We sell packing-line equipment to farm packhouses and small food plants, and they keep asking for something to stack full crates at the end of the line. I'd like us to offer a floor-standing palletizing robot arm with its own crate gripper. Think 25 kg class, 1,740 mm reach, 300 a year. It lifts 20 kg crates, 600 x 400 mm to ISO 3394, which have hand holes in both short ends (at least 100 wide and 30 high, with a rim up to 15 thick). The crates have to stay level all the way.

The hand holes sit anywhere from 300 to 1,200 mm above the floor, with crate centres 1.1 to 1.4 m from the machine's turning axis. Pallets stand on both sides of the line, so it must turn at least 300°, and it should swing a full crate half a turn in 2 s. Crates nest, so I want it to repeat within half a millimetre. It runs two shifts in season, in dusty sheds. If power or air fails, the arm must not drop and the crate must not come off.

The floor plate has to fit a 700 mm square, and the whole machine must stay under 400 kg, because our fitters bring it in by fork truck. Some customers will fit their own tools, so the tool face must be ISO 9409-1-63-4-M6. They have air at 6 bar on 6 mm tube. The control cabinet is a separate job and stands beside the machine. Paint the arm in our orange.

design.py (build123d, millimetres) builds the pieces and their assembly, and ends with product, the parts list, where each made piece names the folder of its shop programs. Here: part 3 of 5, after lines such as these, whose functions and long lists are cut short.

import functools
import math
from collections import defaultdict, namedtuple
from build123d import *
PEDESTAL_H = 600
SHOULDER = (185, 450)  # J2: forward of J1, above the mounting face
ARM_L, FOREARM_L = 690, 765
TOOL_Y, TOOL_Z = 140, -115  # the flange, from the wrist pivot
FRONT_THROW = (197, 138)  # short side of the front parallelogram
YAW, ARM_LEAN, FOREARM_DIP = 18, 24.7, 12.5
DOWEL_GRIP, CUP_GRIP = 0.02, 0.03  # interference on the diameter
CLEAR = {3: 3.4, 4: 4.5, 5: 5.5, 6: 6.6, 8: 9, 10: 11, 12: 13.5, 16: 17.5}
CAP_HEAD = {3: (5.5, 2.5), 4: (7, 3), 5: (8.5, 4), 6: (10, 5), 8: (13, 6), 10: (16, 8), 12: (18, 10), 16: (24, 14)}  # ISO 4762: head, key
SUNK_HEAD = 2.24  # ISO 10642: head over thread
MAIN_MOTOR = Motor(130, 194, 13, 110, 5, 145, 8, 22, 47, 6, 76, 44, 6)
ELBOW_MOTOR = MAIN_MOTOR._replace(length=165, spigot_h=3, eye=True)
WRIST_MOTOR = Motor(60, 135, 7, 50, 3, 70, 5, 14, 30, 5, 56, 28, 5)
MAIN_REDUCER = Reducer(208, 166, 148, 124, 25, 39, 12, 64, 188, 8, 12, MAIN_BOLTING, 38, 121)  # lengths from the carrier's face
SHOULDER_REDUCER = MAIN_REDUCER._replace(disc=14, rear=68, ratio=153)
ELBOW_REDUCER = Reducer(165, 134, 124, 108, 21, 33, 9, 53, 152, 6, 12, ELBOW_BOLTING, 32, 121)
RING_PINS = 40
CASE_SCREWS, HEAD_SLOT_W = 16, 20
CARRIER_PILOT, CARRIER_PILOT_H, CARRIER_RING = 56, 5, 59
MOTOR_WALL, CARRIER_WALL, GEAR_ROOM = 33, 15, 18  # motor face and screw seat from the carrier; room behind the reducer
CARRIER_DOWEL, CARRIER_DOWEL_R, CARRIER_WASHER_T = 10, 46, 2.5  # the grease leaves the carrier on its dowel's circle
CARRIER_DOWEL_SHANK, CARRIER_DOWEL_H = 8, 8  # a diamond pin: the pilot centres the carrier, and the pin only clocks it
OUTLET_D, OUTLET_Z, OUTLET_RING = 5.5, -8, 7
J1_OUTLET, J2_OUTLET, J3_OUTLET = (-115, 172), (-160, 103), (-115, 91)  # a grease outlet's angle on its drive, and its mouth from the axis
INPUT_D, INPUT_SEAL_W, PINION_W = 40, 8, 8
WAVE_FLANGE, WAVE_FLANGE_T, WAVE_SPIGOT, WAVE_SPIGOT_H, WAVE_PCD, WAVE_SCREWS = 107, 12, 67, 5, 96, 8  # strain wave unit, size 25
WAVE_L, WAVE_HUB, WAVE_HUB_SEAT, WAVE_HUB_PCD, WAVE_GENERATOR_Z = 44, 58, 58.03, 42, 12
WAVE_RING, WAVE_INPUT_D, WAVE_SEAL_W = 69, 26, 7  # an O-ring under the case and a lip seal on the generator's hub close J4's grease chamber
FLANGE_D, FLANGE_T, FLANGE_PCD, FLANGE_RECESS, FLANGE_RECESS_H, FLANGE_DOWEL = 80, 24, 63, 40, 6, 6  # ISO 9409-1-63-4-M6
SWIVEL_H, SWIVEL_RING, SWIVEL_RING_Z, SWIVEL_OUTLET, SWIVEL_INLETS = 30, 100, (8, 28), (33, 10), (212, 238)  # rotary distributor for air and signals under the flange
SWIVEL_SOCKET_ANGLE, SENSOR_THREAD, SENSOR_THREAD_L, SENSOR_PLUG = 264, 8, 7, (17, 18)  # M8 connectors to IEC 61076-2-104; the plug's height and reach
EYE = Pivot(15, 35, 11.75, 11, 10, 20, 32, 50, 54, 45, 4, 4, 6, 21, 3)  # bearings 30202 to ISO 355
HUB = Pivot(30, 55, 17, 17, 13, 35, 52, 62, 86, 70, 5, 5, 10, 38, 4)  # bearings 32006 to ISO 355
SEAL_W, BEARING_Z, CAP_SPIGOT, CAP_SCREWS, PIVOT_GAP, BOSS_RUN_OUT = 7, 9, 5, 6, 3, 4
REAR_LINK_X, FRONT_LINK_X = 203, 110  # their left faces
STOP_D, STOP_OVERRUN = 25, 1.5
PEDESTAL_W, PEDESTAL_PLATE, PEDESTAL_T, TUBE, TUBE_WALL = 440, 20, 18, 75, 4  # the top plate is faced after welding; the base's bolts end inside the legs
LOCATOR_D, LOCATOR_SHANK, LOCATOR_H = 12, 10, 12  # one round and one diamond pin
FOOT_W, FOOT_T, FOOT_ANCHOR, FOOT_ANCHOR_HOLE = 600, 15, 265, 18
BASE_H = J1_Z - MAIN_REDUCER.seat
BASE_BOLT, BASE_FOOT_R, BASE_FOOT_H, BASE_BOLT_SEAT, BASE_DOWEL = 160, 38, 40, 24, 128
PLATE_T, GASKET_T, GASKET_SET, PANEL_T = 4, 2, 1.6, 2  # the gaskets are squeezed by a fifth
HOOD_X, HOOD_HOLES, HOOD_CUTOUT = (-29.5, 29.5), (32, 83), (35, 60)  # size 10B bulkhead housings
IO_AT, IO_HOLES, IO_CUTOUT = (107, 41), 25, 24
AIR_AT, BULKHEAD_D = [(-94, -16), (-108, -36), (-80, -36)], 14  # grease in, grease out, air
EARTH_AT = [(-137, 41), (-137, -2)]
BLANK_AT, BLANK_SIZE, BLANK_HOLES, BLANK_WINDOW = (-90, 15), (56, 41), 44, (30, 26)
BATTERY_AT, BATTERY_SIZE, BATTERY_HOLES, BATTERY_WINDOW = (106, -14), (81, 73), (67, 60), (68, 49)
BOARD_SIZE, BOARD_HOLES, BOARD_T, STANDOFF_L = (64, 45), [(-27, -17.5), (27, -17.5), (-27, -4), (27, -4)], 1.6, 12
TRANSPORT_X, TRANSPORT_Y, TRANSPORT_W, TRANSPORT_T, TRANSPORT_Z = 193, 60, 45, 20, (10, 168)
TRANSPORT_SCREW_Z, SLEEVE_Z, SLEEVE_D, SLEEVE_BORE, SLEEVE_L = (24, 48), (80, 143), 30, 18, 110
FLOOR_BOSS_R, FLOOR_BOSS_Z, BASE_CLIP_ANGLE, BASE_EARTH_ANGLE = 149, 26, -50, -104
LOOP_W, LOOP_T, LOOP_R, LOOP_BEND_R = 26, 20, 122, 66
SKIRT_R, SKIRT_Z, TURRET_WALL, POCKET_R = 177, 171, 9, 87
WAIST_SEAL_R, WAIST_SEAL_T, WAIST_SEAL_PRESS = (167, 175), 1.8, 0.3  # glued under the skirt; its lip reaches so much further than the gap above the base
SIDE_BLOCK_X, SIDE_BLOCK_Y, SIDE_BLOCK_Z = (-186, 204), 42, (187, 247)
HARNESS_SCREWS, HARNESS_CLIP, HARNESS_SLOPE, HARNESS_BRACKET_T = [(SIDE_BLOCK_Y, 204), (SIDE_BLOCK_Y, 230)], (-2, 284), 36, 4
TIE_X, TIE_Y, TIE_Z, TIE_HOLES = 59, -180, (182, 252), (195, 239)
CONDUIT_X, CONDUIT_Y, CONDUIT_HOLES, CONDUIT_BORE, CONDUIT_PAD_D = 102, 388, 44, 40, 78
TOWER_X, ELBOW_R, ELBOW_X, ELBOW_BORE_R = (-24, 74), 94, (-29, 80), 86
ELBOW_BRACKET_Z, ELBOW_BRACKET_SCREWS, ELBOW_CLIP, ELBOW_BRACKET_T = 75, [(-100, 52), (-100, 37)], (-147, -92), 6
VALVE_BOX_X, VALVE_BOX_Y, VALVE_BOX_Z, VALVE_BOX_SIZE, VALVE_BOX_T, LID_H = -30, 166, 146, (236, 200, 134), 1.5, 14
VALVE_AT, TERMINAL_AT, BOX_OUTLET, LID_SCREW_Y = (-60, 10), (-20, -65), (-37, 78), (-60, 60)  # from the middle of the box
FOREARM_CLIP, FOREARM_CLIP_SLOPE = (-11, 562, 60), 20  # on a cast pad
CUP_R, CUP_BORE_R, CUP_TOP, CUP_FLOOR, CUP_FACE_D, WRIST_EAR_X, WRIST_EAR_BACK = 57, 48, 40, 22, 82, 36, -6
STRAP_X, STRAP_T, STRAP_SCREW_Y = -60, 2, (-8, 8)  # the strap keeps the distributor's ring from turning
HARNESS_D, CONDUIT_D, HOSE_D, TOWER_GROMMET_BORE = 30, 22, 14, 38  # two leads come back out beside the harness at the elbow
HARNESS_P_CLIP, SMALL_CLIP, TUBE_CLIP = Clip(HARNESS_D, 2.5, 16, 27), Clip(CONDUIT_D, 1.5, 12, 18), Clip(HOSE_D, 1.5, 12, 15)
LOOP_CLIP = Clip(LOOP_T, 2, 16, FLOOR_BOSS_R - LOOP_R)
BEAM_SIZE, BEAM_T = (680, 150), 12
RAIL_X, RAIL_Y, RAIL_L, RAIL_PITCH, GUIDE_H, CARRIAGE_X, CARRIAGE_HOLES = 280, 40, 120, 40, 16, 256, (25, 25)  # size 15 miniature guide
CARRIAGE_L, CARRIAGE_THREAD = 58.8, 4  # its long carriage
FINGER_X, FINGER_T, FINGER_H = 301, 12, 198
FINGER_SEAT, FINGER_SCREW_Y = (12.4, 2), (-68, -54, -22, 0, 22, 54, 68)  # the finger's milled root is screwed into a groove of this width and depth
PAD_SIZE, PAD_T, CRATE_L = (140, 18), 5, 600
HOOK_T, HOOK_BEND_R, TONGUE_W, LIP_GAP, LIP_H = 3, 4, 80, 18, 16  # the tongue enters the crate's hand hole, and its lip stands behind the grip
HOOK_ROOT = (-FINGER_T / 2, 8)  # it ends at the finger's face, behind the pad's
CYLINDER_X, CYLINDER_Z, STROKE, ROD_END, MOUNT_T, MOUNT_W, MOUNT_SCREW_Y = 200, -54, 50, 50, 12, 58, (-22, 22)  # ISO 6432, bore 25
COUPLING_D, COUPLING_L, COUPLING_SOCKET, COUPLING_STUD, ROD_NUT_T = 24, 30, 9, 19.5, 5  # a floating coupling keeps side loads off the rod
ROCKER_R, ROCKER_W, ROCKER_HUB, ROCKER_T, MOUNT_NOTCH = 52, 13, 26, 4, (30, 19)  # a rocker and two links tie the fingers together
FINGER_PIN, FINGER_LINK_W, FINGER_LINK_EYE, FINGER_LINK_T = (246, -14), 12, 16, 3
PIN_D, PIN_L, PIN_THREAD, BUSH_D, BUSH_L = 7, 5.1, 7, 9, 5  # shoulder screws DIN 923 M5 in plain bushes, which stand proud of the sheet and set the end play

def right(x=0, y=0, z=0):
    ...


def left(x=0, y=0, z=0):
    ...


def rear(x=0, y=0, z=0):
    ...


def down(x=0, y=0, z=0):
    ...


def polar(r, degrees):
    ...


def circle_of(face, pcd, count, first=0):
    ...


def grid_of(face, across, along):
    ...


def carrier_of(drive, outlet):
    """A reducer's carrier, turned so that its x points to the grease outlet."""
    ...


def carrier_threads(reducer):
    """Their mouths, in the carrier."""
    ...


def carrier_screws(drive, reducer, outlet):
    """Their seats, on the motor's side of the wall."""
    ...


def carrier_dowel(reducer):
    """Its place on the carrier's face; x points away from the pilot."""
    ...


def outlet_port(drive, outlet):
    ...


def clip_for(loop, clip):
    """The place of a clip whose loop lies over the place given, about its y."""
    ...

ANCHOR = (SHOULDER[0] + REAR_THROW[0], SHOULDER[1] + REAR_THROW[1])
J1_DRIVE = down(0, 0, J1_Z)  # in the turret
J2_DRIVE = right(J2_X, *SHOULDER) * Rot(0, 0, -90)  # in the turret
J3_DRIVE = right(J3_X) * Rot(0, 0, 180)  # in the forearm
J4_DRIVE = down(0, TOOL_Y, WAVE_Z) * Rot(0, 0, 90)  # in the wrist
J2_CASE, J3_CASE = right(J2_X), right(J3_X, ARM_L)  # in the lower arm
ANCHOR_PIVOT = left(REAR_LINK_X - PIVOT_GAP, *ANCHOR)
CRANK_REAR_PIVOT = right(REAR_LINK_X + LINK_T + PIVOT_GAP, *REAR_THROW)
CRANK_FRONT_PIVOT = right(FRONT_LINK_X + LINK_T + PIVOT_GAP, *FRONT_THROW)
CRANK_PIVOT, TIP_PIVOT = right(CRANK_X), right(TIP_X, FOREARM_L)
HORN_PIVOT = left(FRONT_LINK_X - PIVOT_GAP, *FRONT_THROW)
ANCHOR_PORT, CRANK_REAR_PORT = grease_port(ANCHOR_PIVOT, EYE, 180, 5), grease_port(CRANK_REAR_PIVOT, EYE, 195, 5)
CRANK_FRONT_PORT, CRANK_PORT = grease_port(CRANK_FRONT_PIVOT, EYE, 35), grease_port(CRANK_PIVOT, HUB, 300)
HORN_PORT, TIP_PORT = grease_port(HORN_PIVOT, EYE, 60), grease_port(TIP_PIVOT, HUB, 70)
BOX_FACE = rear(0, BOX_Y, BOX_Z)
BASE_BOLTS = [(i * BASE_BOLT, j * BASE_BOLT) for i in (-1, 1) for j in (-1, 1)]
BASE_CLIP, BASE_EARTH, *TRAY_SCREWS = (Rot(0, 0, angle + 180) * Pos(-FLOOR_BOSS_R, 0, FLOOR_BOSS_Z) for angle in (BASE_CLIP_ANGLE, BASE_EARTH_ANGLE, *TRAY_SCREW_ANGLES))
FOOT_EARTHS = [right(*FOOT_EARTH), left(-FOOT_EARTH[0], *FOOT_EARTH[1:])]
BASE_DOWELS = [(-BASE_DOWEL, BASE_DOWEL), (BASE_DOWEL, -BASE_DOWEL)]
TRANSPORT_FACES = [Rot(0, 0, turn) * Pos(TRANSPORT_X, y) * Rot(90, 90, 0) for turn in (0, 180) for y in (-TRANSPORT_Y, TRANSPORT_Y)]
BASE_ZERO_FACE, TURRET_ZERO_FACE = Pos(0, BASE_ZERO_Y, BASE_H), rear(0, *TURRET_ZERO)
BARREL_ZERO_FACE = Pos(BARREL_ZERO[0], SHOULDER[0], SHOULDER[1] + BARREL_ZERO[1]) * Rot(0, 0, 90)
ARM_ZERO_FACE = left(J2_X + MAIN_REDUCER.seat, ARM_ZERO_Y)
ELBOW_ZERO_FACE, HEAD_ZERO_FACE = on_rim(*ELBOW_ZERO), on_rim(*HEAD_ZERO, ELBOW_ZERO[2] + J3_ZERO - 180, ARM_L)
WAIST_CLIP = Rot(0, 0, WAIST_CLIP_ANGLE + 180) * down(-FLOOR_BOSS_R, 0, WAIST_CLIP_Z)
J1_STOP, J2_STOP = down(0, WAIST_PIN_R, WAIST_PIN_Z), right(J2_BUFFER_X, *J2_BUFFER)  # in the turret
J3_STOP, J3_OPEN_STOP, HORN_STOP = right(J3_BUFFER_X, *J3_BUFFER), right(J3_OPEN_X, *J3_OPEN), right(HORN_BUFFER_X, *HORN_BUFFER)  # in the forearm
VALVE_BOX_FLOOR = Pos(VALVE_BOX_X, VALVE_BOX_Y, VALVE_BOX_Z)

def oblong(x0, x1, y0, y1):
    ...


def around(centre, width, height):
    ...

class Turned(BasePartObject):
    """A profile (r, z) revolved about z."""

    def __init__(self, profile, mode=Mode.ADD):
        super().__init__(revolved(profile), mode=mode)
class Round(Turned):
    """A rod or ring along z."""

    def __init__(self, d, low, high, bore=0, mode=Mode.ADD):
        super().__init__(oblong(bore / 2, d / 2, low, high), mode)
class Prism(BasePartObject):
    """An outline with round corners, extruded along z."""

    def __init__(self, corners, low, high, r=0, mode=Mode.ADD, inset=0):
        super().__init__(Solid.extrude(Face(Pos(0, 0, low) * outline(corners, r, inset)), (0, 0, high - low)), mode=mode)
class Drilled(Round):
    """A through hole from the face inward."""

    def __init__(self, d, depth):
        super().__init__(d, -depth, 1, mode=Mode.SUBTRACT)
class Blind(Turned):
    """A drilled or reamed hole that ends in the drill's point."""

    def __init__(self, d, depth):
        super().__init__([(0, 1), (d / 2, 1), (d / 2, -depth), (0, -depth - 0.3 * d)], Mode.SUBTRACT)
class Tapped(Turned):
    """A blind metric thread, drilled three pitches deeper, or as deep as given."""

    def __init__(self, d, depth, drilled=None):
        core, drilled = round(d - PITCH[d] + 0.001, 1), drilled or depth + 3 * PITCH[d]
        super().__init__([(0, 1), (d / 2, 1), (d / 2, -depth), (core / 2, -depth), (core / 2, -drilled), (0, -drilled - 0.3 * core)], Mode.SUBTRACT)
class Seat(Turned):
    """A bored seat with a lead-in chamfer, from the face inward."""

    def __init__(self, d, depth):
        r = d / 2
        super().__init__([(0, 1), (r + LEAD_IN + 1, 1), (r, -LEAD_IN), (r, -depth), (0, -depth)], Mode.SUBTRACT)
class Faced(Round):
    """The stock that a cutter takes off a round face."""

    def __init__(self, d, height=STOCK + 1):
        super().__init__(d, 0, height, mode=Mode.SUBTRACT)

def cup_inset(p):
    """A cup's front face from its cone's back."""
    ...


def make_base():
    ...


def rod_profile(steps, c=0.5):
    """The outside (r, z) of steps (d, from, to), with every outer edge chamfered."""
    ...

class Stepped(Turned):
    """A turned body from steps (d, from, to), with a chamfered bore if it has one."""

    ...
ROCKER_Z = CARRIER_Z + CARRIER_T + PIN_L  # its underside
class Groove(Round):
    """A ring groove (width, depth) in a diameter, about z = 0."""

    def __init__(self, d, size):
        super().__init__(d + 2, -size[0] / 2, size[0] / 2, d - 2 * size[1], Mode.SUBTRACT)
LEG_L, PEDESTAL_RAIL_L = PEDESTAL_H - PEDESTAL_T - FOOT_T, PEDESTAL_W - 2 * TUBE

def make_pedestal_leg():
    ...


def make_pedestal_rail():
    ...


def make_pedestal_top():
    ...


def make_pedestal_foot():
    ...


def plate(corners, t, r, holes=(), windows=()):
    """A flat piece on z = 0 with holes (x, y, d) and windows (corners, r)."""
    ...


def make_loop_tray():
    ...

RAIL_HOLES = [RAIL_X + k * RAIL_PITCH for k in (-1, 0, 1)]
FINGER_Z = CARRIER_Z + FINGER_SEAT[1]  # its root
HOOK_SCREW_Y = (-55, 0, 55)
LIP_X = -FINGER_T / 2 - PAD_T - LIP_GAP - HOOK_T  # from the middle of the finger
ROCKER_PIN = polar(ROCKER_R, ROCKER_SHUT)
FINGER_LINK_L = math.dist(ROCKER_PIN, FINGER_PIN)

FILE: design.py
def finger_plate(stock=0):
    """y = 0 is the milled root that lies in the carrier's groove."""
    half = BEAM_SIZE[1] / 2
    slots = [(around((x, y), 40, 70), 19) for x in (-33, 33) for y in (-55, -143)]
    return plate([(-half, -FINGER_H), (half, -FINGER_H), (half, stock, 0), (-half, stock, 0)], FINGER_T, 1, (), slots)


def make_finger():
    with BuildPart() as finger:
        add(finger_plate())
        with Locations(*[Pos(x, 0, FINGER_T / 2) * Rot(-90, 0, 0) for x in FINGER_SCREW_Y]):
            Tapped(6, 12)
        with Locations(*[rear(x, -FINGER_H, FINGER_T / 2) for x in HOOK_SCREW_Y]):
            Tapped(5, 15)
    return finger.part


def make_finger_pad():
    return plate(around((0, 0), *PAD_SIZE), PAD_T, 2)


def hook_outline(tip):
    """The root under the finger, and the tongue as far as x = tip."""
    half = [(HOOK_ROOT[1], BEAM_SIZE[1] / 2), (HOOK_ROOT[0], BEAM_SIZE[1] / 2), (HOOK_ROOT[0], TONGUE_W / 2), (tip, TONGUE_W / 2, 0)]
    return half + [(x, -y, *r) for x, y, *r in half[::-1]]


def make_finger_hook():
    """x = 0 under the middle of the finger; the tongue reaches toward -x, and its lip is bent up."""
    t, r = HOOK_T, HOOK_BEND_R
    with BuildPart() as hook:
        add(plate(hook_outline(LIP_X + r + t), t, 4, [(0, y, CLEAR[5]) for y in HOOK_SCREW_Y]))
        with Locations(rear(LIP_X)):
            Prism([(r + t + 1, 0, 0), (0, 0, r + t), (0, LIP_H, 0), (t, LIP_H, 0), (t, t, r), (r + t + 1, t, 0)], -TONGUE_W / 2, TONGUE_W / 2)
    return hook.part


def make_finger_rocker():
    """Along x."""
    with BuildPart() as rocker:
        with BuildSketch():
            SlotCenterToCenter(2 * ROCKER_R, ROCKER_W)
            Circle(ROCKER_HUB / 2)
        extrude(amount=ROCKER_T)
        with Locations((0, 0, ROCKER_T)):
            Drilled(BUSH_D, ROCKER_T)
            with GridLocations(2 * ROCKER_R, 0, 2, 1):
                Drilled(5, ROCKER_T)
    return rocker.part


def make_finger_link():
    """Between eyes at x = 0 and its length."""
    with BuildPart() as link:
        with BuildSketch():
            Rectangle(FINGER_LINK_L, FINGER_LINK_W, align=(Align.MIN, Align.CENTER))
            with Locations((0, 0), (FINGER_LINK_L, 0)):
                Circle(FINGER_LINK_EYE / 2)
                Circle(BUSH_D / 2, mode=Mode.SUBTRACT)
        extrude(amount=FINGER_LINK_T)
    return link.part


# ================================================================ standard parts
def hexagon(af):
    return [polar(af / math.sqrt(3), 60 * k) for k in range(6)]


@functools.cache
def cap_screw(d, length):
    head, key = CAP_HEAD[d]
    with BuildPart() as screw:
        Turned([(0, -length), (d / 2 - 0.1 * d, -length), (d / 2, -length + 0.1 * d), (d / 2, 0), (head / 2, 0), (head / 2, 0.9 * d), (head / 2 - 0.1 * d, d), (0, d)])
        Prism(hexagon(key), 0.45 * d, d, mode=Mode.SUBTRACT)
    return screw.part


def sunk_screw(d, length):
    top = SUNK_HEAD * d / 2
    with BuildPart() as screw:
        Turned([(0, -length), (d / 2, -length), (d / 2, d / 2 - top), (top, 0), (0, 0)])
        Prism(hexagon(CAP_HEAD[d][1] - 1), -0.4 * d, 0, mode=Mode.SUBTRACT)
    return screw.part


def set_screw(d, length):
    with BuildPart() as screw:
        Stepped([(d, -length, 0)])
        Prism(hexagon(d / 2), -0.5 * d, 0, mode=Mode.SUBTRACT)
    return screw.part


def tapping_screw(d, length):
    with BuildPart() as screw:
        Turned([(0, -length), (d / 2, -length + d / 2), (d / 2, 0), (d * 0.95, 0), (d * 0.95, 0.7 * d, 0.4 * d), (0, 0.7 * d)])
    return screw.part


def nut(d, af, height):
    with BuildPart() as part:
        Prism(hexagon(af), 0, height)
        Round(d, 0, height, mode=Mode.SUBTRACT)
    return part.part


def plain(d, low, high, bore=0):
    with BuildPart() as part:
        Round(d, low, high, bore)
    return part.part


def dowel(d, length):
    with BuildPart() as pin:
        Stepped([(d, 0, length)], c=d / 10)
    return pin.part


def o_ring(bore, cord):
    with BuildPart() as part:
        Torus((bore + cord) / 2, cord / 2)
    return part.part


def lip_seal(shaft, outside, width):
    """The lip is drawn as moulded, a little smaller than its shaft."""
    r, big, lip = shaft / 2, outside / 2, 0.492 * shaft
    with BuildPart() as seal:
        Turned([(r + 1.2, 0), (big, 0), (big, width), (big - 1.2, width), (big - 1.2, 1.6), (r + 2.6, 1.6), (r + 2, width - 1), (r + 0.4, width - 1), (lip, width - 2)])
    return seal.part


def make_waist_seal():
    """A strip laid in a ring, glued to the turret on z = 0; its lip points outward and is drawn as moulded."""
    (r, big), t, tip = WAIST_SEAL_R, WAIST_SEAL_T, BASE_H - SKIRT_Z - WAIST_SEAL_PRESS
    with BuildPart() as seal:
        Turned([(r, 0), (big, 0), (big, -t), (r + 1.8, -t), (r + 3.4, tip), (r + 2.6, tip), (r, -t)])
    return seal.part


def taper_bearing(p):
    """Cone with its rollers, and cup; the cone's back face lies on z = 0."""
    r, big, inset = p.bore / 2, p.outside / 2, cup_inset(p)
    near, far, rib = (r + k * (big - r) for k in (0.8, 0.55, 0.35))
    with BuildPart() as cone:
        Turned([(r, 0, 0.6), (rib, 0), (near - 0.04, inset), (far - 0.04, p.width - 1), (rib, p.cone), (r, p.cone, 0.6)])
    with BuildPart() as cup:
        Turned([(near, inset), (big, inset), (big, p.width, 0.6), (far, p.width), (far, p.width - 1)])
    return cone.part, cup.part


def make_lifting_eye():
    """DIN 580 M16."""
    with BuildPart() as eye:
        Turned([(0, -27), (8, -27), (8, 0), (17.5, 0), (17.5, 4), (13, 12), (0, 12)])
        with Locations(rear(0, 0, 35)):
            Torus(23, 6)
    return eye.part


def pull_dowel(buffer):
    """ISO 8735, with its thread for the puller; z = 0 is the face that it stands on."""
    with BuildPart() as pin:
        Stepped([(STOP_D, -buffer.depth, buffer.height)], c=1.5)
        with Locations((0, 0, buffer.height)):
            Tapped(16, 24)
    return pin.part


def locating_pin(d=LOCATOR_D, height=LOCATOR_H, shank=LOCATOR_SHANK + DOWEL_GRIP, diamond=False):
    """Its shank is pressed in below z = 0; a diamond pin bears only along y."""
    r = d / 2
    with BuildPart() as pin:
        Turned([*rod_profile([(shank, -LOCATOR_H, 0), (d - 0.03, 0, height - 3)])[:-1], (r - 1.5, height), (0, height), (0, -LOCATOR_H)])
        if diamond:
            with PolarLocations(0, 2):
                Prism([(1.5, r), (r - 0.5, 0), (1.5, -r), (r + 1, -r), (r + 1, r)], 0, height, mode=Mode.SUBTRACT)
    return pin.part


def shoulder_screw():
    """DIN 923 M5; z = 0 is the face that its shoulder stands on."""
    with BuildPart() as screw:
        Stepped([(5, -PIN_THREAD, 0), (PIN_D - 0.02, 0, PIN_L), (11, PIN_L, PIN_L + 2.7)], c=0.2)
        Prism(around((0, 0), 1.2, 12), PIN_L + 1.4, PIN_L + 3, mode=Mode.SUBTRACT)
    return screw.part


def lock_nut(d, af, height, total):
    """ISO 10511."""
    with BuildPart() as part:
        add(nut(d, af, height))
        Round(0.9 * af, height, total, d)
    return part.part


def grommet(hole, bore, wall):
    """z = 0 is the outside of the wall."""
    r, lip = hole / 2, 0.57 * hole
    with BuildPart() as part:
        Turned([(bore / 2, -wall - 2.5, 1), (lip, -wall - 2.5, 1), (lip, -wall), (r, -wall), (r, 0), (lip, 0), (lip, 2.5, 1), (bore / 2, 2.5, 1)])
    return part.part


def p_clip(bore, band, width, reach, screw):
    """Its screw stands at the origin; the loop lies at x = reach, about y."""
    with BuildPart() as clip:
        with Locations(rear(reach, 0, bore / 2 + band + 0.2)):
            Round(bore + 2 * band, -width / 2, width / 2, bore)
        Prism(oblong(-width / 2, reach, -width / 2 + 0.5, width / 2 - 0.5), 0, band, 2)
        with Locations((0, 0, band)):
            Drilled(CLEAR[screw], band)
    return clip.part


def make_loop_clip():
    """The same for the flat harness."""
    bore, band, width, reach = LOOP_CLIP
    with BuildPart() as clip:
        with Locations(rear(reach, 0, bore / 2 + band + 0.2)):
            Prism(around((0, 0), LOOP_W, bore), -width / 2, width / 2, 4, inset=-band)
            Prism(around((0, 0), LOOP_W, bore), -width / 2, width / 2, 4, Mode.SUBTRACT)
        Prism(oblong(-width / 2, reach, -width / 2 + 0.5, width / 2 - 0.5), 0, band, 2)
        with Locations((0, 0, band)):
            Drilled(CLEAR[6], band)
    return clip.part


# ================================================================ bought units
def motor_layout(m):
    """The scale of the inside; and along z from the flange's face: end of the body, of the stator, and of both bearings."""
    k, end = m.side / 130, m.cap_h - m.length
    stator_end = end + 51 * k
    return k, end, stator_end, (-5 * k - 15 * k, stator_end - 19 * k)


def motor_sockets(m):
    """Power and encoder socket: place, thread."""
    k, end, _, _ = motor_layout(m)
    power, signal = (28, 18) if m.side > 100 else (18, 14)
    return [(Pos(0, m.side / 2, end + (44 if m.side > 100 else 16)) * Rot(-90, 0, 0), power), (Pos(0, m.cap / 2 + 3, end - m.cap_h / 2) * Rot(-90, 0, 0), signal)]


def key_place(m):
    return Pos(m.shaft / 2, 0, m.reach * 0.6), m.reach * 0.6


def octagon(half, cut):
    """A square with its corners cut off."""
    return [(i * a, j * b) for i, j in ((1, 1), (-1, 1), (-1, -1), (1, -1)) for a, b in ((half, half - cut), (half - cut, half))[::i * j]]


def servo_motor(m):
    """Housing, stator, rotor, bearing, brake and encoder; the flange's face is z = 0, the shaft points to +z, the sockets to +y."""
    k, end, stator_end, bearings = motor_layout(m)
    half, cut, journal = m.side / 2, 0.1 * m.side, m.shaft + 3
    waist = min(m.side, m.pcd - CAP_HEAD[m.screw][0] - 2)
    body = octagon(half - 0.2, m.side - 0.4 - waist / math.sqrt(2))
    shield = stator_end - 6 if m.side > 100 else end + 8 * k
    with BuildPart() as housing:
        Prism(octagon(half, cut), -m.flange, 0, 2)
        Round(m.spigot - 0.03, 0, m.spigot_h)
        Prism(body, shield, -m.flange, inset=0.6)
        for low, high in ((shield, stator_end - 0.4), (stator_end + 0.4, -m.flange - 0.8)):  # end shield and stator, with their seams
            Prism(body, low, high)
        Turned([(0, end), (0.9 * waist / 2, end, 2), (0.9 * waist / 2, shield), (0, shield)])  # the brake's housing
        Turned([(0, -m.length), (m.cap / 2, -m.length, 2), (m.cap / 2, end), (0, end)])
        with Locations((0, 0, 4 - m.length)):
            Groove(m.cap, (0.8, 0.5))
        for socket, d in motor_sockets(m):
            with Locations(socket):
                Prism(around((0, 0), d + 10, d + 10), -0.43 * d, 3, 3)
                Round(d, 3, 13)
        if m.side > 100:
            with Locations(*[Rot(0, 0, turn) * Pos(half, y) for turn in (0, 180, 270) for y in range(-20, 21, 8)]):  # cooling ribs
                Prism(around((0, 0), 7, 4), stator_end + 4, -m.flange - 8, mode=Mode.SUBTRACT)
            with Locations(*[(side * x, half) for side in (-1, 1) for x in (18, 23)]):  # more of them beside the pad for the type plate
                Prism(around((0, 0), 2.5, 7), stator_end + 15, -m.flange - 3, mode=Mode.SUBTRACT)
            Prism(around((0, half), 30, 1.2), stator_end + 15, -m.flange - 3)
            with Locations(*[Rot(0, 0, turn + fin) * Pos(0.9 * half, 0) for turn in (0, 180, 270) for fin in range(-25, 26, 5)]):  # the brake's fins, between four lugs
                Prism(around((0, 0), 7, 2.5), end + 6, end + 28)
            with PolarLocations(0.9 * half, 4, 45):
                Prism(around((-1, 0), 10, 28), end + 2, end + 28, 2)
            with Locations(*circle_of(Pos(0, 0, end), 98, 4, 45)):
                Round(8, -4, 0)
            with Locations(*circle_of(Pos(0, 0, end), m.cap + 8, 4, 20)):
                Round(5, -3, 0)
            with Locations(*[Rot(0, 0, turn) * Pos(waist / 2, 18, shield) for turn in range(45, 360, 90)]):  # the tie screws and their ears
                Round(11, 0, -m.flange - shield)
                Round(8.5, -5, 0)
            with Locations(*[screw for socket, d in motor_sockets(m) for screw in grid_of(socket, d + 3, d + 3)]):
                Round(4.5, 3, 5)
        if m.eye:
            with Locations(Rot(0, 0, 243) * Pos(m.cap / 2 + 13, 0, end)):
                Round(13, -7, 0)
                with Locations(right(0, 0, -20)):
                    Torus(14, 4.5)
        with Locations(*circle_of(Pos(), m.pcd, 4, 45)):
            Drilled(CLEAR[m.screw], m.flange)
        for d, low, high in ((journal + 1, stator_end - 21 * k, m.spigot_h), (journal + 5, bearings[1], bearings[0]), (112 * k, stator_end - 2 * k, -22 * k), (100 * k, end + 4 * k, end + 31 * k), (24 * k, end - 4, end + 5 * k),
                             (60 * k, 4 - m.length, end - 4), *((52 * k + 6 * (k < 1), z, z + 15 * k) for z in bearings)):
            Round(d, low, high, mode=Mode.SUBTRACT)
    with BuildPart() as rotor:
        shoulders = (bearings[1] + 15 * k + 0.1, bearings[0] - 0.1)
        Stepped([(10 * k, 12 - m.length, end + 3 * k), (20 * k, end + 3 * k, bearings[1]), (journal, bearings[1], shoulders[0]), (journal + 4, shoulders[0], stator_end),
                 (62 * k, stator_end, -24 * k), (journal + 4, -24 * k, shoulders[1]), (journal, shoulders[1], 0), (m.shaft, 0, m.reach)], c=0.3)
        place, length = key_place(m)
        with Locations(place):
            Box(1.2 * m.key, m.key, length, mode=Mode.SUBTRACT)
        with Locations((0, 0, m.reach)):
            Tapped(m.end_screw, 2.5 * m.end_screw)
    return (housing.part, plain(112 * k, stator_end, -24 * k, 62 * k + 1.2), rotor.part, plain(52 * k + 6 * (k < 1), 0, 15 * k, journal + 0.06),
            plain(100 * k, end + 4 * k, end + 30 * k, 20 * k + 0.6), plain(60 * k, 8 - m.length, end - 4, 10 * k + 0.4))


def shaft_key(m):
    """DIN 6885 B, on the motor's shaft."""
    place, length = key_place(m)
    with BuildPart() as key:
        with Locations(place * Pos(-0.1 * m.key, 0)):
            Box(m.key, m.key, length)
    return key.part


def angle_plug(thread):
    """A round plug with a threaded coupling ring and an elbow toward +x, for a socket on z = 0."""
    r, knee = thread / 2, 1.6 * thread
    with BuildPart() as plug:
        Stepped([(thread + 6, 3, 0.8 * thread + 3), (thread - 1, 0.8 * thread + 3, knee)])
        with Locations((0, 0, knee)):
            Sphere(r + 0.6)
        with Locations(right(0, 0, knee)):
            Stepped([(thread - 2, 0, thread), (thread + 3, thread, 1.65 * thread)])
            Round(0.42 * thread + 1, 1.2 * thread, 1.65 * thread, mode=Mode.SUBTRACT)
        Round(thread, 3, 13.5, mode=Mode.SUBTRACT)
    return plug.part


def crank_places(r):
    return circle_of(Pos(), 2 * r.throw, 3, 30)


def cycloid_reducer(r):
    """Case, carrier, main bearing, output seal, disc, crankshaft with its spur gear, and input gear; teeth and ring pins aren't drawn."""
    m, bearing_w = MAIN_MOTOR, r.front - 13
    discs, disc_end = r.front, r.front + 2 * r.disc + 1
    pin, post = r.throw * 0.42, r.throw * 0.56
    pinion = 2 * r.throw / (1 + (r.ratio - 1) / RING_PINS)
    posts, cranks = circle_of(Pos(), 2 * r.throw + 6, 3, 90), crank_places(r)
    with BuildPart() as case:
        Stepped([(r.body, 3, r.front), (r.flange, r.front, r.seat), (r.body - 0.01, r.seat, r.rear)])
        for d, low, high in ((r.bore, 3, discs - 2), (r.bore - 8, discs - 2, disc_end + 2), (r.bore, disc_end + 2, r.rear)):
            Round(d, low, high, mode=Mode.SUBTRACT)
        Round(r.body + 7.2, r.seat - 1.55, r.seat, r.body + 1.6, Mode.SUBTRACT)
        with Locations(*circle_of(Pos(0, 0, r.seat), r.pcd, CASE_SCREWS, 11.25)):
            Drilled(CLEAR[r.screw], r.seat - r.front)
    with BuildPart() as carrier:
        Stepped([(CARRIER_PILOT - 0.03, -CARRIER_PILOT_H, 0), (r.carrier, 0, discs - 1)], INPUT_D + 4)
        Round(r.carrier, disc_end + 1, r.rear, pinion + 7)
        with Locations(*posts):
            Round(post, discs - 1, disc_end + 1)
        with Locations(*cranks):
            Round(pin + 0.2, disc_end, r.rear, mode=Mode.SUBTRACT)
        Round(CARRIER_RING + 5.2, 0, 1.55, CARRIER_RING - 0.4, Mode.SUBTRACT)
        with Locations(*carrier_threads(r)):
            Drilled(r.carrier_screw, discs - 1)
        with Locations(carrier_dowel(r) * down()):
            Blind(CARRIER_DOWEL, 12)
        with Locations(down(CARRIER_DOWEL_R)):
            Drilled(OUTLET_D, discs - 1)
            Round(OUTLET_RING + 3.7, -1.15, 0, mode=Mode.SUBTRACT)
    with BuildPart() as disc:
        Round(r.bore - 8.4, 0, r.disc, pinion + 7)
        with Locations(*posts):
            Round(post + 3, 0, r.disc, mode=Mode.SUBTRACT)
        with Locations(*cranks):
            Round(pin + 8, 0, r.disc, mode=Mode.SUBTRACT)
    with BuildPart() as crank:
        Stepped([(pin + 7.9, discs - 0.5, disc_end + 0.5), (pin + 0.1, disc_end + 0.5, r.rear + 1), (2 * r.throw - pinion - 0.4, r.rear + 1, r.rear + 1 + PINION_W)], c=0.3)
    with BuildPart() as gear:
        Stepped([(INPUT_D, -25, discs - 3), (pinion - 2, discs - 3, r.rear + 1), (pinion, r.rear + 1, r.rear + 1 + PINION_W)], CLEAR[6])
        Round(m.shaft + 0.02, -25, m.reach - MOTOR_WALL, mode=Mode.SUBTRACT)
        Prism(oblong(0, m.shaft / 2 + 2.8, -m.key / 2, m.key / 2), -25, m.reach - MOTOR_WALL, mode=Mode.SUBTRACT)
    return case.part, carrier.part, plain(r.bore, 0, bearing_w, r.carrier + 0.06), lip_seal(r.carrier, r.bore, 6), disc.part, crank.part, gear.part


WAVE_HUB_HOLES = circle_of(Pos(0, 0, WAVE_L), WAVE_HUB_PCD, 8, 22.5)


def wave_reducer():
    """Case with its circular spline, crossed roller bearing, flexspline on its hub, and wave generator; z = 0 is the mounting face."""
    m = WRIST_MOTOR
    with BuildPart() as case:
        Stepped([(WAVE_SPIGOT - 0.03, -WAVE_SPIGOT_H, 0), (WAVE_FLANGE, 0, WAVE_FLANGE_T), (86, WAVE_FLANGE_T, 40)])
        for d, low, high in ((62, -WAVE_SPIGOT_H, 13), (66, 13, 28), (78, 28, 40)):
            Round(d, low, high, mode=Mode.SUBTRACT)
        Round(WAVE_RING + 5.2, 0, 1.55, WAVE_RING - 0.4, Mode.SUBTRACT)
        with Locations(*circle_of(Pos(0, 0, WAVE_FLANGE_T), WAVE_PCD, WAVE_SCREWS, 22.5)):
            Drilled(CLEAR[5], WAVE_FLANGE_T)
    with BuildPart() as flexspline:
        Turned([(30, 0), (30.9, 0), (30.9, 27.9), (WAVE_HUB / 2, 27.9), (WAVE_HUB / 2, WAVE_L), (0, WAVE_L), (0, 24), (30, 24)])
        with Locations(*WAVE_HUB_HOLES):
            Tapped(8, 12)
    with BuildPart() as generator:
        Stepped([(WAVE_INPUT_D, -14, 1), (59.8, 1, WAVE_GENERATOR_Z)], CLEAR[m.end_screw])
        Round(m.shaft + 0.02, -14, m.reach - CUP_FLOOR, mode=Mode.SUBTRACT)
        Prism(oblong(0, m.shaft / 2 + 2.3, -m.key / 2, m.key / 2), -14, m.reach - CUP_FLOOR, mode=Mode.SUBTRACT)
    return case.part, plain(78, 28, 40, WAVE_HUB + 0.06), flexspline.part, generator.part


HOOD_SIZE, HOUSING_H, HOOD_TOP = (43, 73), 27, 95
LATCH_D, LATCH_Z, LATCH_PEG_Y, LATCH_PIVOT_Y = 6, 9, 17, 27  # pins at either side of the parting


def heavy_connector(sockets=False):
    """Size 10B: bulkhead housing with its insert, hood with its M25 gland, and one locking lever.

    A housing with pins carries the levers; one with sockets has them on its hood. So neither hood goes on the other's housing.
    """
    w, h = HOOD_SIZE
    way = 1 if sockets else -1
    nose = sorted((HOUSING_H, HOUSING_H + 14 * way))
    peg, pivot = (LATCH_PEG_Y, HOUSING_H - LATCH_Z * way), (LATCH_PIVOT_Y, HOUSING_H + LATCH_Z * way)
    housing_pins, hood_pins = ([right(0, side * y, z) for side in (-1, 1)] for y, z in ((peg, pivot) if sockets else (pivot, peg)))
    with BuildPart() as housing:
        Prism(around((0, 0), w, 93), 0, 4, 4)
        Prism(around((0, 0), w, h), 4, HOUSING_H, 4)
        Prism(around((0, 0), HOOD_CUTOUT[0] - 1, HOOD_CUTOUT[1] - 3), -14, 0, 2)
        with Locations(*housing_pins):
            Round(LATCH_D, -w / 2 - 4, w / 2 + 4)
        Prism(around((0, 0), w - 12, h - 16), *nose, 2, Mode.ADD if sockets else Mode.SUBTRACT, 0.3 * sockets)
        with Locations(*grid_of(Pos(0, 0, 4), *HOOD_HOLES)):
            Drilled(CLEAR[4], 4)
    with BuildPart() as hood:
        Prism(around((0, 0), w, h), HOUSING_H, HOOD_TOP, 4)
        fillet(hood.faces().sort_by(Axis.Z)[-1].edges(), 2)
        Prism(around((0, 0), w - 6, h - 6), HOUSING_H + 20, HOOD_TOP - 4, 2, Mode.SUBTRACT)
        with Locations(*hood_pins):
            Round(LATCH_D, -w / 2 - 4, w / 2 + 4)
        Prism(around((0, 0), w - 12, h - 16), *nose, 2, Mode.SUBTRACT if sockets else Mode.ADD, 0.3 * (not sockets))
        Round(25, HOOD_TOP - 4, HOOD_TOP, mode=Mode.SUBTRACT)
    with BuildPart() as gland:
        Round(25, HOOD_TOP - 6, HOOD_TOP)
        Prism(hexagon(29), HOOD_TOP, HOOD_TOP + 5, 1.5)
        Round(25, HOOD_TOP + 5, HOOD_TOP + 10)
        Prism(hexagon(27), HOOD_TOP + 10, HOOD_TOP + 18, 1.5)
        Turned([(0, HOOD_TOP + 18), (13, HOOD_TOP + 18), (11, HOOD_TOP + 25, 2), (0, HOOD_TOP + 25)])
        Round(15, HOOD_TOP - 6, HOOD_TOP + 25, mode=Mode.SUBTRACT)
    with BuildPart() as lever:
        with Locations((0, 0, HOUSING_H if sockets else HOUSING_H - 12)):
            Prism([(-w / 2 - 5, 22, 1), (w / 2 + 5, 22, 1), (w / 2 + 5, h / 2 + 7, 5), (-w / 2 - 5, h / 2 + 7, 5)], 0, 17)
            Prism(oblong(-15, 15, h / 2 + 5, h / 2 + 15), 9, 17, 3)
        Prism(oblong(-w / 2 - 5, w / 2 + 5, LATCH_PEG_Y - 5, LATCH_PIVOT_Y + 7), HOUSING_H - 15, HOUSING_H + 15, 1)
        Prism(around((0, 0), w, h + 1), 0, HOOD_TOP, mode=Mode.SUBTRACT)
        for y, z in (peg, pivot):
            Prism(oblong(-w, w, 0, y), z - LATCH_D / 2, z + LATCH_D / 2, mode=Mode.SUBTRACT)
            with Locations(right(0, y, z)):
                Round(LATCH_D, -w, w, mode=Mode.SUBTRACT)
    return housing.part, hood.part, gland.part, lever.part


def round_connector():
    """The signal socket with its square flange, and the straight plug with its conduit fitting."""
    with BuildPart() as socket:
        Prism(around((0, 0), 32, 32), 0, 3, 3)
        Round(IO_CUTOUT - 1, -PLATE_T, 0)
        Round(IO_CUTOUT - 4, -14, -PLATE_T)
        Round(24, 3, 16)
        with Locations(*grid_of(Pos(0, 0, 3), IO_HOLES, IO_HOLES)):
            Drilled(CLEAR[3], 3)
    with BuildPart() as plug:
        Stepped([(31, 8, 26), (26, 26, 62)])
        Prism(hexagon(28), 62, 76, 1.5)
        Round(24, 8, 16, mode=Mode.SUBTRACT)
        Round(19, 56, 76, mode=Mode.SUBTRACT)
    return socket.part, plug.part


def make_bulkhead_fitting():
    with BuildPart() as fitting:
        Prism(hexagon(17), 0, 12, 1)
        Round(BULKHEAD_D, -12, 0)
        Round(12, 12, 18)
        Round(6.2, -12, 18, mode=Mode.SUBTRACT)
    return fitting.part


def make_grease_fitting():
    with BuildPart() as fitting:
        Prism(hexagon(12), 0, 18, 1)
        Round(6, -6, 0)
        Round(3, -6, 4, mode=Mode.SUBTRACT)
        Round(6.2, 4, 18, mode=Mode.SUBTRACT)
    return fitting.part


def make_air_elbow():
    with BuildPart() as elbow:
        Round(6.2, 6, 18)
        Round(14, 18, 34)
        with Locations((0, 0, 34)):
            Sphere(7.4)
        with Locations(rear(0, 0, 34)):
            Stepped([(14, 0, 24)])
            Round(6.2, 8, 24, mode=Mode.SUBTRACT)
    return elbow.part


def make_earth_bar():
    with BuildPart() as bar:
        Prism(around((0, 0), 9, 56), -9, 0)
        with Locations(*[(0, side * (EARTH_AT[0][1] - EARTH_AT[1][1]) / 2) for side in (-1, 1)]):
            Drilled(5, 9)
    return bar.part


def make_conduit_fitting():
    with BuildPart() as fitting:
        Prism(around((0, 0), 60, 60), 0, 6, 6)
        Prism(around((0, 0), 56, 56), 6, 48, 3)
        with Locations(*grid_of(Pos(0, 0, 6), CONDUIT_HOLES + 10, CONDUIT_HOLES + 10)):
            Prism(around((0, 0), 20, 20), 0, 42, 5, Mode.SUBTRACT)
        Prism(around((0, 0), 0.8, 56), 6, 48, mode=Mode.SUBTRACT)  # the split between its two jaws
        with Locations(*[right(28, y, 38) for y in (-11, 11)]):
            Round(7, 0, 2.5)
        Round(HARNESS_D, 0, 48, mode=Mode.SUBTRACT)
        with Locations(*grid_of(Pos(0, 0, 6), CONDUIT_HOLES, CONDUIT_HOLES)):
            Drilled(CLEAR[5], 6)
    return fitting.part


VALVE_INLET, VALVE_OUTLET, VALVE_PLUG = (0, -11), (8, 9), (43, 28)
PORT_THREAD, PORT_PITCH = 9.7, 0.907  # G1/8
GAUGE_PORT, PRESSURE_SWITCH_L = rear(0, -17.5, 11), 36

def make_solenoid_valve():
    """Both coils with their plugs, and a fitting in the inlet and in each outlet."""
    with BuildPart() as valve:
        Prism(around((0, 0), 66, 35), 0, 22, 2)
        with GridLocations(2 * VALVE_PLUG[0], 0, 2, 1):
            Prism(around((0, 0), 20, 22), 0, 30, 2)
            Prism(oblong(-7, 7, 11, 36), 4, 28, 2)
        with Locations(*[(side * VALVE_OUTLET[0], VALVE_OUTLET[1], 22) for side in (-1, 1)], (*VALVE_INLET, 22)):
            Round(10, 0, 12, 6.2)
        with Locations((-20, 0, 22), (20, 0, 22)):
            Drilled(CLEAR[4], 22)
        with Locations(GAUGE_PORT):
            Drilled(PORT_THREAD, 8)
    return valve.part


def make_pressure_switch():
    """In the gauge port of the valve's inlet."""
    with BuildPart() as switch:
        Round(PORT_THREAD, -6, 0)
        Prism(hexagon(14), 0, 6)
        Stepped([(16, 6, PRESSURE_SWITCH_L - 8), (9, PRESSURE_SWITCH_L - 8, PRESSURE_SWITCH_L)])
    return switch.part


def make_terminal_strip():
    with BuildPart() as strip:
        Prism(around((0, 0), 52, 22), 0, 6, 1)
        with GridLocations(3.5, 0, 8, 1):
            Prism(around((0, 0), 3, 20), 6, 22)
        with Locations((-20, 0, 6), (20, 0, 6)):
            Drilled(CLEAR[4], 6)
    return strip.part


def linear_guide():
    """Rail and carriage, hanging under z = 0, along x."""
    with BuildPart() as rail:
        Prism(around((0, 0), RAIL_L, 15), -10, 0)
        with Locations(*[right(0, y, -7) for y in (-7.5, 7.5)]):
            Prism(around((0, 0), 2.4, 2.4), -RAIL_L, RAIL_L, mode=Mode.SUBTRACT)
        with Locations(*[down(x - RAIL_X, 0, -5.5) for x in RAIL_HOLES]):
            Faced(6, 5)
            Drilled(3.5, 5.5)
    with BuildPart() as carriage:
        Prism(around((0, 0), CARRIAGE_L, 32), -GUIDE_H, -4)
        Prism(around((0, 0), CARRIAGE_L, 15.1), -10.05, 0, mode=Mode.SUBTRACT)
        with Locations(*[right(0, y, -7) for y in (-7.5, 7.5)]):
            Prism(around((0, 0), 2.3, 2.3), -CARRIAGE_L / 2, CARRIAGE_L / 2)
        with Locations(*grid_of(down(0, 0, -GUIDE_H), *CARRIAGE_HOLES)):
            Tapped(3, CARRIAGE_THREAD)
    return rail.part, carriage.part


CYLINDER_L, PISTON_L, BORE_FRONT = 70 + STROKE, 16, -22
OPEN_TUBE_X, SHUT_TUBE_X = 24, 36  # the tubes from the cylinder's axis
COUPLING_Z = ROD_END - COUPLING_SOCKET
SWITCH_L, SWITCH_Y = 22, -17.5
# The fingers move as one, so each cylinder has one switch: over the piston where it stands open, and where the pads lie on a crate
SWITCH_Z = {jaw: BORE_FRONT - PISTON_L / 2 - STROKE + out for jaw, out in (("right finger", STROKE), ("left finger", (CRATE_L + FINGER_T) / 2 + PAD_T - FINGER_X))}
FRONT_PORT, REAR_PORT = right(15, 0, -9), right(15, 0, 9 - CYLINDER_L)


def air_cylinder():
    """Barrel, and the piston with its rod, drawn in; z = 0 is the shoulder of the nose."""
    front, back = BORE_FRONT, BORE_FRONT - STROKE - PISTON_L
    with BuildPart() as barrel:
        Stepped([(22, -CYLINDER_L - 22, -CYLINDER_L), (30, -CYLINDER_L, 18 - CYLINDER_L), (27, 18 - CYLINDER_L, -18), (30, -18, 0), (22, 0, 22)])
        Round(25, back, front, mode=Mode.SUBTRACT)
        Round(10.06, front, 22, mode=Mode.SUBTRACT)
        with Locations(FRONT_PORT, REAR_PORT):
            Round(14, -4, 0)
            Drilled(PORT_THREAD, 7)
    with BuildPart() as rod:
        Stepped([(24.9, back, back + PISTON_L), (10, back + PISTON_L, ROD_END)], c=0.3)
    return barrel.part, rod.part


def make_cylinder_switch():
    """With its band round the barrel; its lead leaves toward -z."""
    with BuildPart() as switch:
        Round(29, -4, 4, 27)
        Prism(around((0, SWITCH_Y), 8, 7), -SWITCH_L / 2, SWITCH_L / 2, 1)
    return switch.part


def make_rod_coupling():
    """The socket for the rod on z = 0; the stud's ball floats inside the case."""
    with BuildPart() as coupling:
        Prism(hexagon(17), 0, 8)
        Stepped([(COUPLING_D, 8, COUPLING_L), (10, COUPLING_L, COUPLING_L + COUPLING_STUD)])
        Round(10, 0, COUPLING_SOCKET + 2, mode=Mode.SUBTRACT)
    return coupling.part


def needle(z):
    """A throttle's needle with its lock nut."""
    with Locations(rear(0, 0, z)):
        Prism(hexagon(8), 0, 11)
        Stepped([(3, 11, 14), (7, 14, 19)])


def make_flow_control():
    """It throttles the air that leaves the rear port, and so sets the speed of closing; its tee passes the opening pressure on to the check valve's pilot."""
    with BuildPart() as valve:
        Round(PORT_THREAD, -5, 0)
        Prism(hexagon(14), 0, 2.5)
        Stepped([(13, 2.5, OPEN_TUBE_X - 8)])
        with Locations(left(0, 0, OPEN_TUBE_X - 15)):
            Stepped([(11, -18, 7), (9, 7, 16)])
            Round(6.2, -18, -7, mode=Mode.SUBTRACT)
            Round(4.2, 8, 16, mode=Mode.SUBTRACT)
        needle(OPEN_TUBE_X - 15)
    return valve.part


def make_check_valve():
    """It keeps the air in a closing cylinder until its pilot port gets the opening pressure, and then throttles it; both tubes come from +x."""
    with BuildPart() as valve:
        Round(PORT_THREAD, -5, 0)
        Prism(hexagon(14), 0, 4)
        Stepped([(14, 4, SHUT_TUBE_X - 7)])
        for x, tube, length in ((SHUT_TUBE_X, 6, 22), (OPEN_TUBE_X, 4, 16)):
            with Locations(right(0, 0, x - 15)):
                Round(tube + 5, 0, length)
                Round(tube + 0.2, 8, length, mode=Mode.SUBTRACT)
        needle(OPEN_TUBE_X - 13)
    return valve.part


SWIVEL_LUG = left(STRAP_X, 0, sum(SWIVEL_RING_Z) / 2)
SWIVEL_PORTS = [Rot(0, 0, angle) * right(SWIVEL_RING / 2, 0, sum(SWIVEL_RING_Z) / 2) for angle in SWIVEL_INLETS]
RING_SOCKET = Rot(0, 0, SWIVEL_SOCKET_ANGLE) * right(SWIVEL_RING / 2 + 2, 0, sum(SWIVEL_RING_Z) / 2) * Rot(0, 0, -90)
ROTOR_SOCKET = down(SWIVEL_OUTLET[0], 0, -BEAM_T - 1)  # one to each side; they reach through the beam


def make_sensor_plug():
    """With its coupling nut on z = 0, and an elbow toward +x."""
    height, reach = SENSOR_PLUG
    with BuildPart() as plug:
        Stepped([(10.5, 0.5, 9), (9, 9, height + 4.5)])
        with Locations(right(0, 0, height)):
            Stepped([(7.5, 0, reach)])
            Round(4.2, reach - 6, reach, mode=Mode.SUBTRACT)
        Round(SENSOR_THREAD, 0, SENSOR_THREAD_L, mode=Mode.SUBTRACT)
    return plug.part


def air_distributor():
    """The rotor, with an ISO 9409-1-63-4-M6 face at each end, two outlets for each passage and two sockets, and the ring with the inlets and the slip ring's socket; z = 0 lies on the gripper."""
    with BuildPart() as rotor:
        Stepped([(FLANGE_D, 0, SWIVEL_H), (FLANGE_RECESS - 0.04, SWIVEL_H, SWIVEL_H + FLANGE_RECESS_H - 1)])
        with Locations(down()):
            Seat(FLANGE_RECESS, FLANGE_RECESS_H)
        with Locations(*circle_of(down(), FLANGE_PCD, 4, 45)):
            Drilled(CLEAR[6], SWIVEL_H)
        with Locations(*grid_of(down(), *(2 * v for v in SWIVEL_OUTLET))):
            Drilled(6.2, 14)
        with Locations(ROTOR_SOCKET, Rot(0, 0, 180) * ROTOR_SOCKET):
            Round(10, -BEAM_T - 1, 0)
            Round(SENSOR_THREAD, 0, SENSOR_THREAD_L)
        with Locations(down(0, FLANGE_PCD / 2)):
            Blind(FLANGE_DOWEL, 9)
        with Locations((FLANGE_PCD / 2, 0, SWIVEL_H)):
            Blind(FLANGE_DOWEL - DOWEL_GRIP, 9)
    with BuildPart() as collar:
        Stepped([(SWIVEL_RING, *SWIVEL_RING_Z)], FLANGE_D + 0.06)
        with Locations(SWIVEL_LUG):
            Prism(around((0, 0), 16, 16), -14, 0, 2)
            Tapped(5, 10)
        with Locations(*SWIVEL_PORTS):
            Round(11, -2, 12)
            Round(6.2, 0, 12, mode=Mode.SUBTRACT)
        with Locations(RING_SOCKET):
            Round(10, -4, 0)
            Round(SENSOR_THREAD, 0, SENSOR_THREAD_L)
    return rotor.part, collar.part


# ================================================================ the robot as it stands
BASE = Pos(0, 0, PEDESTAL_H)
TURRET = BASE * Rot(0, 0, YAW)
ELBOW = tuple(a + b for a, b in zip(SHOULDER, polar(ARM_L, 90 + ARM_LEAN)))
WRIST_PIVOT = tuple(a + b for a, b in zip(ELBOW, polar(FOREARM_L, -FOREARM_DIP)))
ARM = TURRET * Pos(0, *SHOULDER) * Rot(90 + ARM_LEAN, 0, 0)
CRANK = TURRET * Pos(0, *ELBOW)
FOREARM = CRANK * Rot(-FOREARM_DIP, 0, 0)
WRIST = TURRET * Pos(0, *WRIST_PIVOT)
REAR_LINK = TURRET * Pos(REAR_LINK_X, *ANCHOR) * Rot(90 + ARM_LEAN, 0, 0)
FRONT_LINK = CRANK * Pos(FRONT_LINK_X, *FRONT_THROW) * Rot(-FOREARM_DIP, 0, 0)
TOOL = WRIST * Pos(0, TOOL_Y, TOOL_Z) * Rot(0, 0, -YAW)
GRIPPER, SWIVEL = TOOL * Pos(0, 0, -SWIVEL_H), WRIST * Pos(0, TOOL_Y, TOOL_Z - SWIVEL_H)
JAWS = {"right finger": GRIPPER, "left finger": GRIPPER * Rot(0, 0, 180)}
ROCKER = GRIPPER * Pos(0, 0, ROCKER_Z) * Rot(0, 0, math.degrees(math.atan2(*ROCKER_PIN[::-1])))
LINK_SLANT = math.degrees(math.asin((FINGER_PIN[1] - ROCKER_PIN[1]) / FINGER_LINK_L))
FINGER_LINKS = {jaw: frame * Pos(*ROCKER_PIN, ROCKER_Z - PIN_L / 2) * Rot(0, 0, LINK_SLANT) for jaw, frame in JAWS.items()}  # in the middle of the first eye
PLATE = BASE * BOX_FACE * Pos(0, 0, GASKET_SET + PLATE_T)  # its outer face
BOX = FOREARM * VALVE_BOX_FLOOR
VALVE = BOX * Pos(*VALVE_AT, VALVE_BOX_T)
BATTERY, BLANK = PLATE * Pos(*BATTERY_AT, GASKET_SET), PLATE * Pos(*BLANK_AT, GASKET_SET)
BOARD = BATTERY * down(0, 0, PANEL_T - STANDOFF_L)

# place, reducer, its grease outlet, motor, the body with motor and carrier, the body with the case, spin of the power plug and of the encoder plug
Drive = namedtuple("Drive", "place reducer outlet motor inner outer spins")
DRIVES = {"J1": Drive(TURRET * J1_DRIVE, MAIN_REDUCER, J1_OUTLET, MAIN_MOTOR, "turret", "base", (-90, 0)),
          "J2": Drive(TURRET * J2_DRIVE, SHOULDER_REDUCER, J2_OUTLET, MAIN_MOTOR, "turret", "lower arm", (0, 0)),
          "J3": Drive(FOREARM * J3_DRIVE, ELBOW_REDUCER, J3_OUTLET, ELBOW_MOTOR, "forearm", "lower arm", (-20, 0)),
          "J4": Drive(WRIST * J4_DRIVE, None, None, WRIST_MOTOR, "wrist", "tool", (0, 0))}
MAIN, CYCLOIDS = ("J1", "J2"), ("J1", "J2", "J3")
MOTOR_AT = {j: d.place * Pos(0, 0, -MOTOR_WALL if d.reducer else -CUP_FLOOR) for j, d in DRIVES.items()}
CASE_AT = {"J1": BASE * J1_DRIVE, "J2": ARM * J2_CASE, "J3": ARM * J3_CASE}
PLUG_AT = {j: [MOTOR_AT[j] * socket * Rot(0, 0, spin) for (socket, _), spin in zip(motor_sockets(d.motor), d.spins)] for j, d in DRIVES.items()}
# place, the body with the boss, the body with the pin
EYES = {"anchor": (TURRET * ANCHOR_PIVOT, "turret", "rear link"), "rear eye": (CRANK * CRANK_REAR_PIVOT, "bell crank", "rear link"),
        "front eye": (CRANK * CRANK_FRONT_PIVOT, "bell crank", "front link"), "horn": (WRIST * HORN_PIVOT, "wrist", "front link")}
HUBS = {"crank hub": (CRANK * CRANK_PIVOT, "bell crank", "lower arm"), "wrist hub": (FOREARM * TIP_PIVOT, "forearm", "wrist")}
# the pairs of marks for J1, J2 and J3; J4 has its pin hole
ZEROS = [("base", BASE * BASE_ZERO_FACE), ("turret", TURRET * TURRET_ZERO_FACE), ("turret", TURRET * BARREL_ZERO_FACE), ("lower arm", ARM * ARM_ZERO_FACE),
         ("lower arm", ARM * HEAD_ZERO_FACE), ("forearm", FOREARM * ELBOW_ZERO_FACE)]
STOPS = {"J2": ("turret", TURRET * J2_STOP), "J3": ("forearm", FOREARM * HORN_STOP)}
OUTLETS = {j: outlet_port(DRIVES[j].place, DRIVES[j].outlet) * Pos(0, 0, -2) for j in CYCLOIDS}
PORTS = {"anchor": TURRET * ANCHOR_PORT, "rear eye": CRANK * CRANK_REAR_PORT, "front eye": CRANK * CRANK_FRONT_PORT, "horn": WRIST * HORN_PORT,
         "crank hub": CRANK * CRANK_PORT, "wrist hub": FOREARM * TIP_PORT, **{j: OUTLETS[j] for j in ("J2", "J3")}}
HARNESS_BRACKET = TURRET * Plane.YZ.offset(SIDE_BLOCK_X[1]).location
ELBOW_BRACKET = FOREARM * Plane((TOWER_X[0], 0, ELBOW_BRACKET_Z), x_dir=(-1, 0, 0), z_dir=(0, 0, -1)).location
CLIPS = [("turret", clip_for(HARNESS_BRACKET * Pos(*HARNESS_CLIP, HARNESS_BRACKET_T) * Rot(0, 0, HARNESS_SLOPE - 90), HARNESS_P_CLIP)),
         ("forearm", ELBOW_BRACKET * down(TOWER_X[0] - ELBOW_CLIP[0], ELBOW_CLIP[1]) * Rot(0, 0, -90))]
LOOP_CLIPS = {"floor": ("base", BASE * BASE_CLIP), "waist": ("turret", TURRET * WAIST_CLIP)}  # at the two ends of the loop round J1
TIE = TURRET * Pos(TIE_X, TIE_Y + 22, TIE_Z[1]) * Rot(0, 0, -90)
HOSE_CLIP = FOREARM * left(*FOREARM_CLIP) * Rot(0, 0, 180 + FOREARM_CLIP_SLOPE)
CONDUIT = ARM * left(CONDUIT_X, CONDUIT_Y)
CYLINDERS = {jaw: frame * right(CYLINDER_X, 0, CYLINDER_Z) for jaw, frame in JAWS.items()}
STRAP = WRIST * Plane.YZ.offset(STRAP_X - STRAP_T).location * Pos(TOOL_Y, 0)

bodies, groups, counts = defaultdict(list), defaultdict(list), defaultdict(int)


def on(body, name, piece, *places, tag=None):
    """Copies of a piece on a body; they are noted under the tag, for the joins and the order of assembly."""
    for _ in places:
        counts[name] += 1
        bodies[body].append(f"{name}-{counts[name]}")
        groups[name, tag].append(f"{name}-{counts[name]}")
    return [place * piece for place in places]


def each(name, piece, entries):
    """The same for entries (tag, body, places)."""
    return [copy for tag, body, places in entries for copy in on(body, name, piece, *places, tag=tag)]


def in_motor(joints, rotor=False, z=(0,)):
    return [(j, f"{j} rotor" if rotor else DRIVES[j].inner, [MOTOR_AT[j] * Pos(0, 0, v) for v in z]) for j in joints]


def with_housing(joints, *places):
    return [(j, DRIVES[j].inner, [DRIVES[j].place * p for p in places or [Pos()]]) for j in joints]


def with_carrier(joints, *places):
    return [(j, DRIVES[j].inner, [carrier_of(DRIVES[j].place, DRIVES[j].outlet) * p for p in places or [Pos()]]) for j in joints]


def with_case(joints, *places):
    return [(j, DRIVES[j].outer, [CASE_AT[j] * p for p in places or [Pos()]]) for j in joints]


def with_rotor(joints, place=Pos()):
    return [(j, f"{j} rotor", [DRIVES[j].place * place]) for j in joints]


def in_boss(pivots, *places):
    return [(tag, boss, [at * p for p in places]) for tag, (at, boss, _) in pivots.items()]


def on_pin(pivots, *places):
    return [(tag, pin, [at * p for p in places]) for tag, (at, _, pin) in pivots.items()]


def bearing_pair(p):
    return Pos(0, 0, BEARING_Z), down(0, 0, p.length - CAP_SPIGOT)


def main_bearings(r):
    return Pos(0, 0, 11), Pos(0, 0, r.front + 2 * r.disc + 3)


def on_jaws(*places, body=None):
    return [(jaw, body or jaw, [frame * p for p in places]) for jaw, frame in JAWS.items()]


if __name__ == "__main__":
    main_motor, elbow_motor, wrist_motor = servo_motor(MAIN_MOTOR), servo_motor(ELBOW_MOTOR), servo_motor(WRIST_MOTOR)
    MR, SR, ER, corner = MAIN_REDUCER, SHOULDER_REDUCER, ELBOW_REDUCER, (PEDESTAL_W - TUBE) / 2
    main_reducer, shoulder_reducer, elbow_reducer, wave = cycloid_reducer(MR), cycloid_reducer(SR), cycloid_reducer(ER), wave_reducer()
    eye_bearing, hub_bearing, connector, encoder_connector, signal = taper_bearing(EYE), taper_bearing(HUB), heavy_connector(), heavy_connector(sockets=True), round_connector()
    guide, cylinder, distributor = linear_guide(), air_cylinder(), air_distributor()
    diamond_pin = locating_pin(CARRIER_DOWEL, CARRIER_DOWEL_H, CARRIER_DOWEL_SHANK, diamond=True)
    screw_seats = {j: carrier_screws(DRIVES[j].place, DRIVES[j].reducer, DRIVES[j].outlet) for j in CYCLOIDS}
    port_bodies = {tag: boss for tag, (_, boss, _) in (EYES | HUBS).items()} | {j: DRIVES[j].inner for j in CYCLOIDS}
    hoods = [PLATE * Pos(x, 0) for x in HOOD_X]
    sleeves = [BASE * face * Pos(0, z, TRANSPORT_T) for face in TRANSPORT_FACES for z in SLEEVE_Z]
    finger = Plane((FINGER_X - FINGER_T / 2, 0, FINGER_Z), x_dir=(0, 1, 0), z_dir=(1, 0, 0)).location
    mount = Plane((CYLINDER_X, 0, -BEAM_T), x_dir=(0, 1, 0), z_dir=(1, 0, 0)).location
    box_screws = [BOX * Pos(at[0] + side * 20, at[1]) for at in (VALVE_AT, TERMINAL_AT) for side in (-1, 1)]
    assembly = Compound(children=[
        *on("base", "Pedestal foot", make_pedestal_foot(), Pos()),  # Pedestal foot
        *on("base", "Pedestal leg", make_pedestal_leg(), *grid_of(Pos(0, 0, FOOT_T), 2 * corner, 2 * corner)),  # Pedestal leg
        *on("base", "Pedestal rail", make_pedestal_rail(), *[BASE * Rot(0, 0, a) * right(-PEDESTAL_RAIL_L / 2, corner, -PEDESTAL_T - TUBE / 2) for a in range(0, 360, 90)]),  # Pedestal rail
        *on("base", "Pedestal top", make_pedestal_top(), BASE * Pos(0, 0, -PEDESTAL_T)),  # Pedestal top
        *on("base", "Base dowel", locating_pin(), BASE * Pos(*BASE_DOWELS[0])),  # Base dowel
        *on("base", "Base diamond pin", locating_pin(diamond=True), BASE * Pos(*BASE_DOWELS[1]) * Rot(0, 0, -45)),  # Base diamond pin
        *on("base", "Base", make_base(), BASE),  # Base
        *on("base", "Base washer", plain(30, 0, 3, 17), *[BASE * Pos(x, y, BASE_BOLT_SEAT) for x, y in BASE_BOLTS]),  # Base washer
        *on("base", "Base bolt", cap_screw(16, 50), *[BASE * Pos(x, y, BASE_BOLT_SEAT + 3) for x, y in BASE_BOLTS]),  # Base bolt
        *on("base", "Base earth screw", cap_screw(6, 8), *[BASE * at for at in [*FOOT_EARTHS, BASE_EARTH]]),  # Base earth screw
        *on("base", "Loop tray", make_loop_tray(), BASE * Pos(0, 0, FLOOR_BOSS_Z)),  # Loop tray
